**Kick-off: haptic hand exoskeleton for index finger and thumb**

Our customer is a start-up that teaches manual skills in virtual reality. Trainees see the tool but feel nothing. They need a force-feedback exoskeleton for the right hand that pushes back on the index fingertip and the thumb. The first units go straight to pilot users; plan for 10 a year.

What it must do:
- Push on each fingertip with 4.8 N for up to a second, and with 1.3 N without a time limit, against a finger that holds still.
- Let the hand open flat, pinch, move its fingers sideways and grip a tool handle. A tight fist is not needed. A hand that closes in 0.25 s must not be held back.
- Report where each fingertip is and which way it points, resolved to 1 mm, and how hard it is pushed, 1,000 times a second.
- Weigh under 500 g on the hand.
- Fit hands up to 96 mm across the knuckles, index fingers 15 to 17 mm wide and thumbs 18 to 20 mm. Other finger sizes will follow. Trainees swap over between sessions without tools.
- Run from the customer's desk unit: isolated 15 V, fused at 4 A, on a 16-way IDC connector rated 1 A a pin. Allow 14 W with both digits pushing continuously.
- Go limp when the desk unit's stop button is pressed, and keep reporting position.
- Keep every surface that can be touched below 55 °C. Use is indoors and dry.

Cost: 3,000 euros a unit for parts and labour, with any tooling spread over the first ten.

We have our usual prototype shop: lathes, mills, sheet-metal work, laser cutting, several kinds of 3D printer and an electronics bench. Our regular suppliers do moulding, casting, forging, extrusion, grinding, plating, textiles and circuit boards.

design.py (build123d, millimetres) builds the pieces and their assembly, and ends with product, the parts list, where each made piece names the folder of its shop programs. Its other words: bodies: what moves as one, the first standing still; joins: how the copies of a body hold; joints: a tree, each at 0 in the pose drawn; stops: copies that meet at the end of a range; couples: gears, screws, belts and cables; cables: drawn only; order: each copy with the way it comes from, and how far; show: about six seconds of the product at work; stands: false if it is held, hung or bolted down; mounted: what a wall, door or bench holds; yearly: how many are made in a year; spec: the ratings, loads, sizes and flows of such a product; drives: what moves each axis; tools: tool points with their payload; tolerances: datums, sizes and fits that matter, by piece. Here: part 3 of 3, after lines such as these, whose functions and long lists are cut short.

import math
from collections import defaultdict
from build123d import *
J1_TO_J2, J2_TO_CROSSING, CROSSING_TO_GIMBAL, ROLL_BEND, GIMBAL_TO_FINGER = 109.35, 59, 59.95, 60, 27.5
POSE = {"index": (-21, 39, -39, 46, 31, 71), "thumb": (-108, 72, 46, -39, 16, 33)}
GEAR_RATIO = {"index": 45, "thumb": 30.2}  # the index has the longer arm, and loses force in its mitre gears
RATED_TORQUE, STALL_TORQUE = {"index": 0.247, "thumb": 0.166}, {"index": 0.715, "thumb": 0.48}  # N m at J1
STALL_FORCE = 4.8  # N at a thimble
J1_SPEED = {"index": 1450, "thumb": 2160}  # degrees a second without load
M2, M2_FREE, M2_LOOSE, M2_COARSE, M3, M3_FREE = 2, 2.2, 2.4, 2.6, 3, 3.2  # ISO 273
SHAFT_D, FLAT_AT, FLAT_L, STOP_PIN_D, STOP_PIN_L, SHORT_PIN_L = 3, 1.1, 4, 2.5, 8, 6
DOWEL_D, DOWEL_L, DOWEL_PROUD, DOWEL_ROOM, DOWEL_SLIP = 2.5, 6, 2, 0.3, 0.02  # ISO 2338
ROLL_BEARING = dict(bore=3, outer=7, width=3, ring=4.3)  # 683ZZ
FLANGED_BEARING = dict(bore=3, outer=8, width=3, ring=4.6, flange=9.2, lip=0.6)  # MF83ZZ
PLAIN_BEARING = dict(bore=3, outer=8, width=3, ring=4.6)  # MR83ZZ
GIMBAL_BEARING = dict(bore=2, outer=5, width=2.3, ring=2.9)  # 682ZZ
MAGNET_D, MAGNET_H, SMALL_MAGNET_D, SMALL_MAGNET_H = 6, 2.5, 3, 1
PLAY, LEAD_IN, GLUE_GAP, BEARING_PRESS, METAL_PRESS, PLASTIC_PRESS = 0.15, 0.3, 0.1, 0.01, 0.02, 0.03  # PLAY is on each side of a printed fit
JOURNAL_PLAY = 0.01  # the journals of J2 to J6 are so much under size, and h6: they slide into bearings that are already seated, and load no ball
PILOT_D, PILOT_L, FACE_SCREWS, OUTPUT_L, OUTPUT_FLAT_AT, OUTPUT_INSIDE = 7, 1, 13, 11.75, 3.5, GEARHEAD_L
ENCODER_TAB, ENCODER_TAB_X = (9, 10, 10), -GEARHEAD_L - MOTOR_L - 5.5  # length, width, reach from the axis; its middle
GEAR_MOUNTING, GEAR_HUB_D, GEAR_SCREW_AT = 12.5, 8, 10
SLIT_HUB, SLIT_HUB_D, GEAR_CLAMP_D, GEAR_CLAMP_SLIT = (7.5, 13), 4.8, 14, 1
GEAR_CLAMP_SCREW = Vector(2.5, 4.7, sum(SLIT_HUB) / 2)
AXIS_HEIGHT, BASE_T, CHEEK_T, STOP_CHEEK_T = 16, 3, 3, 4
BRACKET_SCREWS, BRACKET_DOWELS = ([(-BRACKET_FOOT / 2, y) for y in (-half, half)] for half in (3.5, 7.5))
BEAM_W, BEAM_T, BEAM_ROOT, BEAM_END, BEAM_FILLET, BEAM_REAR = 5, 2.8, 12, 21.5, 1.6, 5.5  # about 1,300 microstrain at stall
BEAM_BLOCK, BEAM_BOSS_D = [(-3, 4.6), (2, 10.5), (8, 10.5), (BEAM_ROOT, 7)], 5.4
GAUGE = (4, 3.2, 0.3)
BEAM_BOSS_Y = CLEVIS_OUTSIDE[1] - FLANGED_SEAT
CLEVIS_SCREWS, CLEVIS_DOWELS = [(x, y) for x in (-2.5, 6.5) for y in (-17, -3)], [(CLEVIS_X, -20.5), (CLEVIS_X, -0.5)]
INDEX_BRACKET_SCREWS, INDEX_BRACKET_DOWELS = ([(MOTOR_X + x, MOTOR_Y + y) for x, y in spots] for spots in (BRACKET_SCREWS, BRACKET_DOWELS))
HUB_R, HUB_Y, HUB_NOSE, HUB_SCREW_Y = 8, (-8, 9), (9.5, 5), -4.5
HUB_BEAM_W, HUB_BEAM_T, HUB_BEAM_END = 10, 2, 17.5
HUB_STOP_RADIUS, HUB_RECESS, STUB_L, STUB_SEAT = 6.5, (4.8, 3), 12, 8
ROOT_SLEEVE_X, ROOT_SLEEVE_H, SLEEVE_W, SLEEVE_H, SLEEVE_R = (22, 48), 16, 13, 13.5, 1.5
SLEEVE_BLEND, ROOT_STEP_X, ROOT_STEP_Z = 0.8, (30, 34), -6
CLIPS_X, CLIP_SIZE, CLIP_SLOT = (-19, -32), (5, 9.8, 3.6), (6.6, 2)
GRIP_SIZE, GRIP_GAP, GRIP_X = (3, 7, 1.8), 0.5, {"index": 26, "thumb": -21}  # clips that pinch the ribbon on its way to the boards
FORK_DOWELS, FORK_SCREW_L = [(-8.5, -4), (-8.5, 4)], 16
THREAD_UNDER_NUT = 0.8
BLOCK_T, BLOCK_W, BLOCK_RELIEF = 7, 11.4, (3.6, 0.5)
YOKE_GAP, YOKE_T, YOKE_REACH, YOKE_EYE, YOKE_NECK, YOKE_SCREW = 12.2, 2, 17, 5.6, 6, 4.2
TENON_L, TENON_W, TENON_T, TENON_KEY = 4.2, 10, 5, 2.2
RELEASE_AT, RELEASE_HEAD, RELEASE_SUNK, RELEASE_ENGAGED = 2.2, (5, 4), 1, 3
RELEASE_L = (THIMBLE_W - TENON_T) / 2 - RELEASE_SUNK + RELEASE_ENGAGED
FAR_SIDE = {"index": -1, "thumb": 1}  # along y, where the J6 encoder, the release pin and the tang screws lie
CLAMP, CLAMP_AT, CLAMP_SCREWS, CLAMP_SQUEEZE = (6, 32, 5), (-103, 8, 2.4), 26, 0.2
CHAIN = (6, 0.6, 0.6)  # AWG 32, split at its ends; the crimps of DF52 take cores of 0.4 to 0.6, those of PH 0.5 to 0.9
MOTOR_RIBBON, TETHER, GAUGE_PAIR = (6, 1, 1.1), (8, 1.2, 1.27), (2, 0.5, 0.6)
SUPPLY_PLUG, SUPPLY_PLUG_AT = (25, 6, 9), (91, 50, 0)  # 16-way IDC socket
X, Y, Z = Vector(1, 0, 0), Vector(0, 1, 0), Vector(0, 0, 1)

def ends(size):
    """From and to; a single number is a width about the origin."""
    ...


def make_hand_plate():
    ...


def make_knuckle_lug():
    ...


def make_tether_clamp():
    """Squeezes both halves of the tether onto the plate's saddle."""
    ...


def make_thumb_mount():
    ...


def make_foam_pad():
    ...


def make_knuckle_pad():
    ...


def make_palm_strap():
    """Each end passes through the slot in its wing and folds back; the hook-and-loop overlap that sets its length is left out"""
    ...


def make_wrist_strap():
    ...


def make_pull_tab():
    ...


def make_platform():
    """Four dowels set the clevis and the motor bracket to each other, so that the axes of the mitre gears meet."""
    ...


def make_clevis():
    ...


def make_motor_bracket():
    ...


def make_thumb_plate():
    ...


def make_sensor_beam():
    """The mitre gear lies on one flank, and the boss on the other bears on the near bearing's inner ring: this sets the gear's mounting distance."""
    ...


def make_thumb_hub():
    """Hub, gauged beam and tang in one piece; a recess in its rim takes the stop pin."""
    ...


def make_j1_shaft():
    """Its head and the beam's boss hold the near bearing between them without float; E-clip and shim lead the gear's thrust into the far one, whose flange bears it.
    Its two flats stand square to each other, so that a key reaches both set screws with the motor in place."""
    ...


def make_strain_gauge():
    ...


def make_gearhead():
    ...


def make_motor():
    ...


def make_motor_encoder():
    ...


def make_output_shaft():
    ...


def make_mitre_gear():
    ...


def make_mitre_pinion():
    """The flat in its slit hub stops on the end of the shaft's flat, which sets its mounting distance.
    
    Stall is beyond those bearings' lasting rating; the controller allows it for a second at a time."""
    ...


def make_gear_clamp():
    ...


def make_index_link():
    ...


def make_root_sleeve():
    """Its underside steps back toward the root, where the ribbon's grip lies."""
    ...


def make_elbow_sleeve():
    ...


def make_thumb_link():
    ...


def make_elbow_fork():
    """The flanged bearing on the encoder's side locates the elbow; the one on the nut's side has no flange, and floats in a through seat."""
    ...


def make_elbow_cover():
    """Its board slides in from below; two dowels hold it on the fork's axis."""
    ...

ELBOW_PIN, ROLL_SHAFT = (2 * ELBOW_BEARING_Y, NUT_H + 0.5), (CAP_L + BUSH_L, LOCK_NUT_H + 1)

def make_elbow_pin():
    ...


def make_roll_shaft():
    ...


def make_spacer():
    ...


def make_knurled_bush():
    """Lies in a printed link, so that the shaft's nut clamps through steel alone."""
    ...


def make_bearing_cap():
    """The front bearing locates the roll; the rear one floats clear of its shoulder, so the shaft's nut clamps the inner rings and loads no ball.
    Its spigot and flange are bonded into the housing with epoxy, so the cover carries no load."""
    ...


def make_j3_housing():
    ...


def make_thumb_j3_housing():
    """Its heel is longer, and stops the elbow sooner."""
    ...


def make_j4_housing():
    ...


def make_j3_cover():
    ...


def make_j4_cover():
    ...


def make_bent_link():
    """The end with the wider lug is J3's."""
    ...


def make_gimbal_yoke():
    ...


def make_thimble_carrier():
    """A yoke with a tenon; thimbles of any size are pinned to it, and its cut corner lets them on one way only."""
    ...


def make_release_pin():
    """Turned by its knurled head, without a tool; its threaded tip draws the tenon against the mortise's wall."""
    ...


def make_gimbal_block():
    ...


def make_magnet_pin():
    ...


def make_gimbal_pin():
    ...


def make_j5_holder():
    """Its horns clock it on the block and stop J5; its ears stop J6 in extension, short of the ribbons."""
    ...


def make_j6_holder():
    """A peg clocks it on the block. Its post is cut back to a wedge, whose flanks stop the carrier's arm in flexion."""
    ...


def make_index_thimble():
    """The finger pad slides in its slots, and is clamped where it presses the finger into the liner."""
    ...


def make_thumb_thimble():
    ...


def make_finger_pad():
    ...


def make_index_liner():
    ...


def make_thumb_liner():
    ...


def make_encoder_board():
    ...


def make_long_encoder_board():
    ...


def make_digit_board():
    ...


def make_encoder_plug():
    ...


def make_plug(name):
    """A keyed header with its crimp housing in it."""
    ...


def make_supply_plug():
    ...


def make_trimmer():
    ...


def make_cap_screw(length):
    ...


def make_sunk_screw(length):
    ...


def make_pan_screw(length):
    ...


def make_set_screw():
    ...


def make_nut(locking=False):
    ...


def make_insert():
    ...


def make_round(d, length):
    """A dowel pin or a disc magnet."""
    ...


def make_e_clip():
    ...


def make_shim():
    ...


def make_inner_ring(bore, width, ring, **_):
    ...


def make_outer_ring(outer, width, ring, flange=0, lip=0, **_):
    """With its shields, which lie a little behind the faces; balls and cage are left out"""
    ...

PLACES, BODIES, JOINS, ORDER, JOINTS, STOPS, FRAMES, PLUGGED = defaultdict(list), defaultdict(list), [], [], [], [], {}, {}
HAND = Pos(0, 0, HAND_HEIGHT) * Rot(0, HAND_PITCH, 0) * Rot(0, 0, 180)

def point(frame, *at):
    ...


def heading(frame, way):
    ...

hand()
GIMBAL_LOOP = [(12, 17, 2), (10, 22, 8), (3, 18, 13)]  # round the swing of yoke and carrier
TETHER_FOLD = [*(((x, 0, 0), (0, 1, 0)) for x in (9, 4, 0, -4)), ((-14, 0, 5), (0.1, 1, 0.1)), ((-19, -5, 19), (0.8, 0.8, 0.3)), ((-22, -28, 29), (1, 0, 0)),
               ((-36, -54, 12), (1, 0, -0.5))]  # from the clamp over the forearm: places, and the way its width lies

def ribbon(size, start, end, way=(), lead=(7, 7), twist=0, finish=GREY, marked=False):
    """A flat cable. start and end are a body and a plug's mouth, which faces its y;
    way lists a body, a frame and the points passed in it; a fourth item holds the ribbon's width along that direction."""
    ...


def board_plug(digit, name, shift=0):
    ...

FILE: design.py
def harness(digit, gimbal, arch, elbow, home, motor, gauge, gauge_at, tether):
    """The encoder chain from J6 to the digit's board, and the leads of its motor, gauges and supply."""
    # The gauge leads are bonded to the beam's root under the gauges' coating, which is left out
    at, link = FRAMES[digit], lambda n: f"{digit} link {n}"
    chain_in, chain_out = ({n: PLUGGED[f"{digit} J{n}"][k] for n in range(2, 7)} for k in (0, 1))
    x, thickness, turn = gauge_at
    side = -FAR_SIDE[digit]
    half = side * TETHER[0] * TETHER[2] / 2
    drop, clamp = Pos(SUPPLY_PLUG_AT) * Pos(-half, 0, SUPPLY_PLUG[2]), HAND * Pos(CLAMP_AT) * Pos(0, 0, (TETHER[1] - CLAMP_SQUEEZE) / 2)
    fold = [("frame", clamp, [Vector(at) + Vector(width).normalized() * half], Vector(width)) for at, width in TETHER_FOLD]
    return [
        *ribbon(CHAIN, chain_out[6], chain_in[5], [(link(5), at["l5"], [(x, -side * y, z) for x, y, z in GIMBAL_LOOP])], (3, 7)),
        *ribbon(CHAIN, chain_out[5], chain_in[4], [(link(5), at["l5"], gimbal[:2]), (link(4), at["l4"], gimbal[2:])], (5, 4), 30),
        *ribbon(CHAIN, chain_out[4], chain_in[3], [(link(4), at["l4"], arch[:3]), (link(2), at["l2"], arch[3:])], (5, 5), 30),
        *ribbon(CHAIN, chain_out[3], chain_in[2], [(link(2), at["l2"], elbow[:2]), (link(1), at["elbow"], elbow[2:])], (3, 3), 30),
        *ribbon(CHAIN, chain_out[2], board_plug(digit, "Chain plug"), home, (3, 4), 30),
        *ribbon(MOTOR_RIBBON, ("frame", FRAMES[f"{digit} motor"] * Pos(ENCODER_TAB_X, 0, ENCODER_TAB[2]) * Rot(0, 0, 90) * Rot(90, 0, 0)),
                board_plug(digit, "Motor plug"), [("frame", HAND, motor)], (2, 4), 30, "#d4d5cc plastic", True),
        *(core for face in (-1, 1) for core in ribbon(
            GAUGE_PAIR, (link(1), at["root"] * Pos(x, 0, face * (thickness / 2 + GAUGE[2])) * Rot(0, 0, turn) * Pos(0, GAUGE[1] / 2, 0)), board_plug(digit, "Gauge plug", 2 * face),
            [("frame", HAND * Pos(0, 0, 0.7 * face), gauge)], (4, 4), finish="#ececec plastic")),
        *ribbon(TETHER, board_plug(digit, "Tether plug"), ("frame", drop * Rot(90, 0, 0)),
                [("frame", HAND, tether), *fold, ("frame", drop, [(15, 0, 88), (8, 1, 58), (2, 1, 28)], X)], (3, 6), finish="#b4bac8 plastic", marked=True)]


def cables():
    index, thumb, clip = FRAMES["index"], FRAMES["thumb"], -(SLEEVE_H + CLIP_SLOT[1]) / 2
    gripped = lambda digit, face: [(GRIP_X[digit] + side * GRIP_SIZE[0], 0, face - GRIP_GAP / 2) for side in (1, 0, -1)]
    return [
        *harness("index", gimbal=[(-4, 22, 18), (-5, 33, 36), (37, 24, 53), (39, 11, 47), (36, 3, 27)],
                 arch=[(31, -2, -24), (29, -6, -36), (28, -10, -49), (23, -4, -67), (11, -2, -61), (12, 0, -40), (21, 0, -21)],
                 elbow=[(17, -2, 23), (-1, -6, 30), (0, -10, 33), (-9, -13, 27), (-3, -14, 18)],
                 home=[("index link 1", index["elbow"], [(-3, -10, -17), (-9, -2, -13)]),
                       ("index link 1", index["elbow"], [(x + side * 3, 0, clip) for x in CLIPS_X for side in (1, -1)], Y),
                       ("index link 1", index["root"], [(63, 0, -9), (50, 0, -11), (36, 0, -9.5), *gripped("index", ROOT_STEP_Z)], Y),
                       ("index link 1", index["root"], [(19, 2, -6.5), (16, 10, -5)]),
                       ("frame", HAND, [(14, 18, 34), (12, 25, 43), (15, 32, 34), (8, 30, 24)])],
                 motor=[(-74, -12, 48), (-62, -5, 66), (-54, 6, 77), (-51, 18, 60), (-42, 26, 41)],
                 gauge=[(8, 14, 27), (-3, 22, 26)], gauge_at=((BEAM_ROOT + BEAM_END) / 2, BEAM_T, 0),
                 tether=[(-62, 27, 36), (-74, 23, 36), (-81, 18, 24), (-81, 15, 8)]),
        *harness("thumb", gimbal=[(-1, -15, 19), (-3, -12, 32), (51, -6, 40), (40, -4, 34), (34, -2, 21)],
                 arch=[(26, 9, -16), (10, 14, -2), (-3, 3, 14), (48, -16, 3), (36, -16, -14), (26, -6, -23)],
                 elbow=[(19, -3, 20), (0, -8, 23), (11, -12, 22), (3, -14, 21)],
                 home=[("thumb link 1", thumb["elbow"], [(-4, -12, -16), (-11, -7, -15)]), ("thumb link 1", thumb["elbow"], [(-15, -1, -8.5), *gripped("thumb", -SLEEVE_H / 2)], Y),
                       ("thumb link 1", thumb["elbow"], [(-28, -0.5, -8), (-29, -7, -13), (-18, -22, -12), (-19, -40, -6)]),
                       ("frame", HAND, [(-79, 128, -49), (-78, 134, -13), (-83, 120, 22), (-103, 95, 50), (-138, 70, 53), (-173, 50, 47), (-194, 35, 55), (-189, 20, 71), (-149, 0, 85),
                                        (-107, -20, 74), (-81, -32, 55), (-64, -36, 53), (-58, -38, 66), (-46, -38, 66), (-33, -38, 42), (-8, -35, 32)])],
                 motor=[(-84, 119, -32), (-94, 118, -30), (-103, 106, -14), (-111, 85, 6), (-111, 55, 29), (-104, 20, 50), (-97, -15, 50), (-78, -36, 44), (-48, -35, 38)],
                 gauge=[(-70, 72, -62), (-61, 70, -45), (-61, 62, -20), (-68, 42, -2), (-77, 28, 4), (-78, -14, 4), (-62, -26, 12), (-26, -27, 24), (-13, -31, 25)],
                 gauge_at=((HUB_NOSE[0] + HUB_BEAM_END) / 2, HUB_BEAM_T, 180), tether=[(-57, -32, 32), (-62, -22, 40), (-69, -5, 38), (-77, 2, 25), (-83, 3, 10)])]


def copies(name, piece):
    return [place * piece for place in PLACES[name]]


if __name__ == "__main__":
    gearhead, j3_cover = make_gearhead(), make_j3_cover()
    motor, motor_encoder, output_shaft = make_motor(), make_motor_encoder(), make_output_shaft()
    assembly = Compound(children=[
        *copies("Hand plate", make_hand_plate()),  # Hand plate
        *copies("Knuckle lug", make_knuckle_lug()),  # Knuckle lug
        *copies("Tether clamp", make_tether_clamp()),  # Tether clamp
        *copies("Thumb mount", make_thumb_mount()),  # Thumb mount
        *copies("Foam pad", make_foam_pad()),  # Foam pad
        *copies("Knuckle pad", make_knuckle_pad()),  # Knuckle pad
        *copies("Palm strap", make_palm_strap()),  # Palm strap
        *copies("Wrist strap", make_wrist_strap()),  # Wrist strap
        *copies("Pull tab", make_pull_tab()),  # Pull tab
        *copies("Platform", make_platform()),  # Platform
        *copies("Clevis", make_clevis()),  # Clevis
        *copies("Motor bracket", make_motor_bracket()),  # Motor bracket
        *copies("Thumb plate", make_thumb_plate()),  # Thumb plate
        *copies("Sensor beam", make_sensor_beam()),  # Sensor beam
        *copies("Thumb hub", make_thumb_hub()),  # Thumb hub
        *copies("J1 shaft", make_j1_shaft()),  # J1 shaft
        *copies("Strain gauge", make_strain_gauge()),  # Strain gauge
        *copies("Index gearhead", gearhead),  # Index gearhead
        *copies("Thumb gearhead", gearhead),  # Thumb gearhead
        *copies("Index motor", motor),  # Index motor
        *copies("Thumb motor", motor),  # Thumb motor
        *copies("Index motor encoder", motor_encoder),  # Index motor encoder
        *copies("Thumb motor encoder", motor_encoder),  # Thumb motor encoder
        *copies("Index output shaft", output_shaft),  # Index output shaft
        *copies("Thumb output shaft", output_shaft),  # Thumb output shaft
        *copies("Mitre gear", make_mitre_gear()),  # Mitre gear
        *copies("Mitre pinion", make_mitre_pinion()),  # Mitre pinion
        *copies("Gear clamp", make_gear_clamp()),  # Gear clamp
        *copies("Index link", make_index_link()),  # Index link
        *copies("Root sleeve", make_root_sleeve()),  # Root sleeve
        *copies("Elbow sleeve", make_elbow_sleeve()),  # Elbow sleeve
        *copies("Thumb link", make_thumb_link()),  # Thumb link

        *copies("Elbow fork", make_elbow_fork()),  # Elbow fork
        *copies("Elbow cover", make_elbow_cover()),  # Elbow cover
        *copies("Elbow pin", make_elbow_pin()),  # Elbow pin
        *copies("J3 housing", make_j3_housing()),  # J3 housing
        *copies("Thumb J3 housing", make_thumb_j3_housing()),  # Thumb J3 housing
        *copies("Index J3 cover", j3_cover),  # Index J3 cover
        *copies("Thumb J3 cover", j3_cover),  # Thumb J3 cover
        *copies("J4 housing", make_j4_housing()),  # J4 housing
        *copies("J4 cover", make_j4_cover()),  # J4 cover
        *copies("Bearing cap", make_bearing_cap()),  # Bearing cap
        *copies("Roll shaft", make_roll_shaft()),  # Roll shaft
        *copies("Spacer", make_spacer()),  # Spacer
        *copies("Knurled bush", make_knurled_bush()),  # Knurled bush
        *copies("Bent link", make_bent_link()),  # Bent link
        *copies("Gimbal yoke", make_gimbal_yoke()),  # Gimbal yoke
        *copies("Thimble carrier", make_thimble_carrier()),  # Thimble carrier
        *copies("Release pin", make_release_pin()),  # Release pin
        *copies("Gimbal block", make_gimbal_block()),  # Gimbal block
        *copies("Magnet pin", make_magnet_pin()),  # Magnet pin
        *copies("Gimbal pin", make_gimbal_pin()),  # Gimbal pin
        *copies("J5 holder", make_j5_holder()),  # J5 holder
        *copies("J6 holder", make_j6_holder()),  # J6 holder
        *copies("Index thimble", make_index_thimble()),  # Index thimble
        *copies("Thumb thimble", make_thumb_thimble()),  # Thumb thimble
        *copies("Finger pad", make_finger_pad()),  # Finger pad
        *copies("Index liner", make_index_liner()),  # Index liner
        *copies("Thumb liner", make_thumb_liner()),  # Thumb liner
        *copies("Encoder board", make_encoder_board()),  # Encoder board
        *copies("Long encoder board", make_long_encoder_board()),  # Long encoder board
        *copies("Encoder plug", make_encoder_plug()),  # Encoder plug
        *copies("Digit board", make_digit_board()),  # Digit board
        *copies("Gauge plug", make_plug("Gauge plug")),  # Gauge plug
        *copies("Chain plug", make_plug("Chain plug")),  # Chain plug
        *copies("Motor plug", make_plug("Motor plug")),  # Motor plug
        *copies("Tether plug", make_plug("Tether plug")),  # Tether plug
        *copies("Supply plug", make_supply_plug()),  # Supply plug
        *copies("Trimmer", make_trimmer()),  # Trimmer
        *copies("Flanged bearing outer ring", make_outer_ring(**FLANGED_BEARING)),  # Flanged bearing outer ring
        *copies("Flanged bearing inner ring", make_inner_ring(**FLANGED_BEARING)),  # Flanged bearing inner ring
        *copies("Floating bearing outer ring", make_outer_ring(**PLAIN_BEARING)),  # Floating bearing outer ring
        *copies("Floating bearing inner ring", make_inner_ring(**PLAIN_BEARING)),  # Floating bearing inner ring
        *copies("Roll bearing outer ring", make_outer_ring(**ROLL_BEARING)),  # Roll bearing outer ring
        *copies("Roll bearing inner ring", make_inner_ring(**ROLL_BEARING)),  # Roll bearing inner ring
        *copies("Gimbal bearing outer ring", make_outer_ring(**GIMBAL_BEARING)),  # Gimbal bearing outer ring
        *copies("Gimbal bearing inner ring", make_inner_ring(**GIMBAL_BEARING)),  # Gimbal bearing inner ring
        *copies("Magnet", make_round(MAGNET_D, MAGNET_H)),  # Magnet
        *copies("Small magnet", make_round(SMALL_MAGNET_D, SMALL_MAGNET_H)),  # Small magnet
        *copies("Stop pin", make_round(STOP_PIN_D, STOP_PIN_L)),  # Stop pin
        *copies("Short stop pin", make_round(STOP_PIN_D, SHORT_PIN_L)),  # Short stop pin
        *copies("Stub pin", make_round(SHAFT_D, STUB_L)),  # Stub pin
        *copies("Dowel", make_round(DOWEL_D, DOWEL_L)),  # Dowel
        *copies("E-clip", make_e_clip()),  # E-clip
        *copies("Shim", make_shim()),  # Shim
        *copies("Lock nut", make_nut(locking=True)),  # Lock nut
        *copies("Elbow nut, thread lock", make_nut()),  # Elbow nut, thread lock
        *copies("Insert", make_insert()),  # Insert
        *copies("Set screw, thread lock", make_set_screw()),  # Set screw, thread lock
        *copies("Pan screw", make_pan_screw(5)),  # Pan screw
        *copies("Sunk screw 5", make_sunk_screw(5)),  # Sunk screw 5
        *copies("Sunk screw 6", make_sunk_screw(6)),  # Sunk screw 6
        *copies("Sunk screw 8", make_sunk_screw(8)),  # Sunk screw 8
        *copies("Mount screw", make_cap_screw(6)),  # Mount screw
        *copies("Cap screw 6", make_cap_screw(6)),  # Cap screw 6
        *copies("Cap screw 10", make_cap_screw(10)),  # Cap screw 10
        *copies("Cap screw 16", make_cap_screw(FORK_SCREW_L)),  # Cap screw 16
    ])

BLACK, WHITE, RED, IVORY = "#1c1d20 plastic", "#f2f2f2 plastic", "#d9294a plastic", "#e9e4d6 plastic"
ALUMINIUM, STAINLESS = "aluminium 6061-T6", "stainless steel 303"
GEARMOTOR = {digit: f"coreless DC motor 16 mm, 12 V 4 W, with {ratio}:1 planetary gearhead on ball bearings and magnetic encoder" for digit, ratio in GEAR_RATIO.items()}


def made(folder, material, finish, **more):
    return {"folder": folder, "material": material, "finish": finish, **more}


def bought(name, finish, material, grams, **more):
    return {"bought": name, "finish": finish, "material": material, "grams": grams, **more}


def thread(male, d, start, end):
    return {"male": male, "d": d, "pitch": {M2: 0.4, M3: 0.5}[d], "from": list(start), "to": list(end)}


def shaft_thread(grip, end):
    return [thread(True, M3, (0, 0, THREAD_UNDER_NUT - grip), (0, 0, -grip - end))]


def gesture(seconds, **angles):
    return {"move": {f"{digit} J{n}": angle for digit, six in angles.items() for n, angle in enumerate(six, 1)}, "seconds": seconds}


FACE_THREADS = [thread(False, M2, (0, y, 0), (-4, y, 0)) for y in ends(FACE_SCREWS)]

product = {
    "name": "Haptic hand exoskeleton, index and thumb",
    "yearly": 10,
    "pieces": {
        "Hand plate": made("hand_plate", "ABS", BLACK),
        "Knuckle lug": made("knuckle_lug", "ABS", BLACK),
        "Tether clamp": made("tether_clamp", "ABS", BLACK),
        "Thumb mount": made("thumb_mount", "ABS", BLACK),
        "Foam pad": made("foam_pad", "foam", "black foam"),
        "Knuckle pad": made("knuckle_pad", "foam", "black foam"),
        "Pull tab": made("pull_tab", "fabric", "black fabric"),
        "Platform": made("platform", ALUMINIUM, "aluminium"),
        "Clevis": made("clevis", ALUMINIUM, "aluminium"),
        "Motor bracket": made("motor_bracket", ALUMINIUM, "aluminium"),
        "Thumb plate": made("thumb_plate", ALUMINIUM, "aluminium"),
        "Sensor beam": made("sensor_beam", "aluminium 7075-T6", "aluminium"),
        "Thumb hub": made("thumb_hub", "aluminium 7075-T6", "white paint"),
        "J1 shaft": made("j1_shaft", "alloy steel 42CrMo4", "blackened steel"),
        "Index link": made("index_link", "ABS", BLACK),
        "Root sleeve": made("root_sleeve", "ABS", BLACK),
        "Elbow sleeve": made("elbow_sleeve", "ABS", BLACK),
        "Thumb link": made("thumb_link", "ABS", WHITE),
        "Elbow fork": made("elbow_fork", "ABS", WHITE),
        "Elbow cover": made("elbow_cover", "ABS", BLACK),
        "Elbow pin": made("elbow_pin", STAINLESS, "stainless steel", threads=shaft_thread(*ELBOW_PIN)),
        "J3 housing": made("j3_housing", "ABS", WHITE),
        "Thumb J3 housing": made("thumb_j3_housing", "ABS", WHITE),
        "Index J3 cover": made("j3_cover", "ABS", BLACK),
        "Thumb J3 cover": made("j3_cover", "ABS", WHITE),
        "J4 housing": made("j4_housing", "ABS", BLACK),
        "J4 cover": made("j4_cover", "ABS", BLACK),
        "Bearing cap": made("bearing_cap", "ABS", BLACK),
        "Roll shaft": made("roll_shaft", STAINLESS, "stainless steel", threads=shaft_thread(*ROLL_SHAFT)),
        "Spacer": made("spacer", STAINLESS, "stainless steel"),
        "Knurled bush": made("knurled_bush", STAINLESS, "stainless steel"),
        "Bent link": made("bent_link", "ABS", BLACK),
        "Gimbal yoke": made("gimbal_yoke", ALUMINIUM, "aluminium"),
        "Thimble carrier": made("thimble_carrier", ALUMINIUM, "aluminium", threads=[thread(False, M2, *((-YOKE_REACH - RELEASE_AT, 0, z) for z in ends(TENON_T)))]),
        "Release pin": made("release_pin", STAINLESS, "stainless steel", threads=[thread(True, M2, (0, 0, RELEASE_ENGAGED + 1 - RELEASE_L), (0, 0, -RELEASE_L))]),
        "Gimbal block": made("gimbal_block", ALUMINIUM, "aluminium"),
        "Magnet pin": made("magnet_pin", STAINLESS, "stainless steel"),
        "Gimbal pin": made("gimbal_pin", STAINLESS, "stainless steel"),
        "J5 holder": made("j5_holder", "PA12", WHITE),
        "J6 holder": made("j6_holder", "PA12", WHITE),
        "Index thimble": made("index_thimble", "ABS", RED),
        "Thumb thimble": made("thumb_thimble", "ABS", WHITE),
        "Finger pad": made("finger_pad", "ABS", RED),
        "Index liner": made("index_liner", "foam", "grey foam"),
        "Thumb liner": made("thumb_liner", "foam", "grey foam"),
        "Encoder board": made("encoder_board", "FR4", "green plastic"),
        "Long encoder board": made("long_encoder_board", "FR4", "green plastic"),
        "Digit board": made("digit_board", "FR4", "green plastic"),
        "Palm strap": bought("hook-and-loop strap 25 mm", "black fabric", "fabric", 4, flexible=True),
        "Wrist strap": bought("hook-and-loop cinch strap 20 mm", "black fabric", "fabric", 4, flexible=True),
        "Index gearhead": bought(GEARMOTOR["index"], "black paint", "steel", 12, threads=FACE_THREADS),
        "Thumb gearhead": bought(GEARMOTOR["thumb"], "stainless steel", "steel", 12, threads=FACE_THREADS),
        "Index motor": bought(GEARMOTOR["index"], "stainless steel", "steel", 21),
        "Thumb motor": bought(GEARMOTOR["thumb"], "stainless steel", "steel", 21),
        "Index motor encoder": bought(GEARMOTOR["index"], BLACK, "PBT", 3),
        "Thumb motor encoder": bought(GEARMOTOR["thumb"], BLACK, "PBT", 3),
        "Index output shaft": bought(GEARMOTOR["index"], "stainless steel", "steel", 1),
        "Thumb output shaft": bought(GEARMOTOR["thumb"], "stainless steel", "steel", 1),
        "Mitre gear": bought("hardened mitre gear, module 0.5, 26 teeth, bore 3, matched low-backlash pair", "stainless steel", "stainless steel 420", 3.4,
                             threads=[thread(False, M3, (-GEAR_HUB_D / 2, 0, GEAR_SCREW_AT), (-SHAFT_D / 2, 0, GEAR_SCREW_AT))]),
        "Mitre pinion": bought("hardened mitre gear with slit hub, module 0.5, 26 teeth, bore 3 with flat, matched low-backlash pair", "stainless steel", "stainless steel 420", 2.3),
        "Gear clamp": bought("clamp for slit gear hubs, 4.8 x 14 x 5.5", "aluminium", "aluminium 7075-T6", 2,
                             threads=[thread(False, M2, *((x, GEAR_CLAMP_SCREW.Y, GEAR_CLAMP_SCREW.Z) for x in (-GEAR_CLAMP_SLIT / 2, -4.5)))]),
        "Strain gauge": bought("foil strain gauge 350 ohm", "#c98a2b plastic", "polyimide", 0.02),
        "Encoder plug": bought("Hirose DF52 6-way socket with keyed crimp plug", IVORY, "PA6", 0.05),
        "Gauge plug": bought("JST PH 4-way socket with keyed plug, 2 A", WHITE, "PA6", 0.3),
        "Chain plug": bought("JST PH 6-way socket with keyed plug, 2 A", WHITE, "PA6", 0.5),
        "Motor plug": bought("Molex KK 254 6-way header with keyed plug, 4 A", IVORY, "PA6", 1.4),
        "Tether plug": bought("Molex KK 254 8-way header with keyed plug, 4 A", IVORY, "PA6", 1.9),
        "Supply plug": bought("IDC 16-way keyed plug, 1 A a pin", "grey plastic", "PBT", 1.8),
        "Trimmer": bought("trimmer 3296W 10 kohm", "#1c58c4 plastic", "PBT", 0.9),
        "Flanged bearing outer ring": bought("flanged ball bearing MF83ZZ 3 x 8 x 3", "stainless steel", "steel", 0.55),
        "Flanged bearing inner ring": bought("flanged ball bearing MF83ZZ 3 x 8 x 3", "stainless steel", "steel", 0.2),
        "Floating bearing outer ring": bought("ball bearing MR83ZZ 3 x 8 x 3", "stainless steel", "steel", 0.47),
        "Floating bearing inner ring": bought("ball bearing MR83ZZ 3 x 8 x 3", "stainless steel", "steel", 0.2),
        "Roll bearing outer ring": {"bought": "BEARING 683"},
        "Roll bearing inner ring": {"bought": "BEARING 683"},
        "Gimbal bearing outer ring": bought("ball bearing 682ZZ 2 x 5 x 2.3", "stainless steel", "steel", 0.14),
        "Gimbal bearing inner ring": bought("ball bearing 682ZZ 2 x 5 x 2.3", "stainless steel", "steel", 0.06),
        "Magnet": bought("diametrically magnetised encoder magnet, NdFeB N35H, 6 x 2.5", "chrome", "NdFeB", 0.53),
        "Small magnet": bought("diametrically magnetised encoder magnet, NdFeB N45H, 3 x 1", "chrome", "NdFeB", 0.05),
        "Stop pin": bought("hardened dowel pin ISO 8734 2.5 x 8", "steel", "steel", 0.3),
        "Short stop pin": bought("hardened dowel pin ISO 8734 2.5 x 6", "steel", "steel", 0.23),
        "Stub pin": bought("hardened and ground precision pin 3 x 12, g6", "steel", "steel", 0.66),
        "Dowel": {"bought": "ISO2338 2.5x6", "finish": "stainless steel"},
        "E-clip": {"bought": "DIN6799 2.3"},
        "Shim": bought("shim washer DIN 988 3 x 6 x 0.15", "steel", "steel", 0.025),
        "Lock nut": {"bought": "ISO10511 M3", "finish": "stainless steel"},
        "Elbow nut, thread lock": {"bought": "ISO4032 M3", "finish": "stainless steel"},  # a grade that is safe beside ABS
        "Insert": {"bought": "INSERT M2x3"},
        "Set screw, thread lock": {"bought": "ISO4026 M3x3"},
        "Pan screw": {"bought": "ISO7045 M2x5", "finish": "stainless steel"},
        "Mount screw": {"bought": "ISO4762 M2x6", "finish": "blackened steel"},
        **{f"Sunk screw {n}": {"bought": f"ISO10642 M2x{n}", "finish": "stainless steel"} for n in (5, 6, 8)},
        **{f"Cap screw {n}": {"bought": f"ISO4762 M2x{n}", "finish": "stainless steel"} for n in (6, 10, 16)},
    },
    "bodies": {"frame": BODIES["frame"], **BODIES},
    "joins": JOINS,
    "joints": sorted(JOINTS, key=lambda joint: joint["name"]),
    "stops": STOPS,
    "couples": [{"follows": "index pinion", "drive": "index J1", "ratio": 1, "between": ["Mitre pinion-1", "Mitre gear-1"]}],
    "drives": [{"joint": f"{digit} J1", "by": [f"{digit.title()} motor-1", f"{digit.title()} output shaft-1"],
                "rated": RATED_TORQUE[digit], "peak": STALL_TORQUE[digit], "speed": J1_SPEED[digit]} for digit in POSE],
    "tools": [{"on": f"{digit.title()} thimble-1", "at": point(FRAMES[digit]["l6"], GIMBAL_TO_FINGER, 0, 0), "payload_kg": 0} for digit in POSE],
    # Rails: 15 V from the desk unit, isolated and fused there at 4 A, through the tether's eight cores to each digit board. Two cores feed the bridge, and the
    #   desk unit's stop button cuts these alone; one feeds the board's step-down converter (3.3 V, 0.1 A, for logic and sensors); three go back; two are the serial link.
    # Each motor (12 V, 0.53 A lasting, 1.54 A at stall): the board's DRV8231A bridge, by two cores of the motor ribbon; diode, bridge, fuse and leads take
    #   2.7 V of the rail at stall. The bridge reports the winding's current to the controller, which pulses it at 100 kHz. It cuts the ripple's crests at 0.68 A,
    #   which passes the lasting current and holds a stuck input to a mean of 0.53 A at most, unless the controller raises the limit
    #   to 1.54 A: for a second at most (15 K in the winding), and only while the heat reckoned from that current leaves the winding under 85 C and the can under 48 C;
    #   at either it lowers the current. The J1 stops bear ahead of the gauges, so current with a still encoder and no torque at the gauges means a stop,
    #   and the bridge is switched off after 0.2 s. A watchdog's reset switches it off too. The resettable fuse in the winding's lead is for shorts only.
    # Each motor encoder: the other four cores, to the controller's counter. It is zeroed at power-up with the hand flat, and counts on through a stop.
    # Joint encoders J6 to J2: one six-core chain to the controller's serial port, with data both ways. All its sockets have one pin-out (1 data, 2 clock,
    #   3 select, 4 ground, 5 the controller's data, 6 3.3 V), and each ribbon joins pin 1 to pin 1: swapped leads break the chain of readings, and do no harm.
    # Strain gauges: a pair each to the board's bridge amplifier and 16-bit converter. There is no brake and no fan.
    "cables": cables(),
    "order": ORDER,
    "show": [gesture(1.5, index=(-53, 23, 0, 0, 11, -29), thumb=(-15, 16, 20, -22, -5, 7)),
             gesture(1.2, index=(-40, 9, 31, -38, -19, -32), thumb=(-13, 0, -20, 17, 6, -9)),
             gesture(1.8, index=(15, -8, 18, -25, -27, 0), thumb=(13, -11, -18, 19, 9, -2)),
             gesture(1.5, index=(0,) * 6, thumb=(0,) * 6)],
    "tolerances": {"Sensor beam": {"features": [*({"at": [(BEAM_ROOT + BEAM_END) / 2, 0, z], "place": 0.02} for z in ends(BEAM_T)),
                                                *({"at": [BEAM_BOSS_D / 2 - 0.4, y, 0], "place": 0.02} for y in (BEAM_BOSS_Y, -BEAM_W / 2))]},
                   **{name: {"features": [{"at": [x, y, z], "d": DOWEL_D + play, "position": 0.02} for x, y in spots]} for name, spots, z, play in (
                       ("Platform", CLEVIS_DOWELS + INDEX_BRACKET_DOWELS, -BASE_T / 2, -METAL_PRESS), ("Clevis", CLEVIS_DOWELS, BASE_T / 2 - AXIS_HEIGHT, DOWEL_SLIP),
                       ("Motor bracket", BRACKET_DOWELS, BASE_T / 2 - AXIS_HEIGHT, DOWEL_SLIP))},
                   "Thumb hub": {"features": [{"at": [(HUB_NOSE[0] + HUB_BEAM_END) / 2, 0, z], "place": 0.02} for z in ends(HUB_BEAM_T)]},
                   "Gimbal block": {"features": [{"at": list(way * (BLOCK_W / 2 - 1)), "d": GIMBAL_BEARING["outer"] - BEARING_PRESS, "position": 0.03} for way in (Y, -Y, Z, -Z)]},
                   "J1 shaft": {"features": [{"at": [SHAFT_D / 2, 0, -1.5], "size": "js6"}]},
                   **{name: {"features": [{"at": [(bore - JOURNAL_PLAY) / 2, 0, z], "size": "h6"}]} for names, bore, z in (
                       (("Elbow pin", "Roll shaft"), SHAFT_D, -1.5), (("Magnet pin", "Gimbal pin"), GIMBAL_BEARING["bore"], -YOKE_T - 1.5)) for name in names}},
    "stands": False,
    "mounted": ["Hand plate-1"],
    "spec": {"grams": 380,
             "volts": 15, "watts": 14,  # with both drives at their lasting current
             "use": "held",
             "loads": [{"on": f"{digit.title()} thimble-1", "newtons": STALL_FORCE, "way": heading(FRAMES[digit]["l6"], X), "at": point(FRAMES[digit]["l6"], GIMBAL_TO_FINGER, 0, 0)} for digit in POSE]},
}
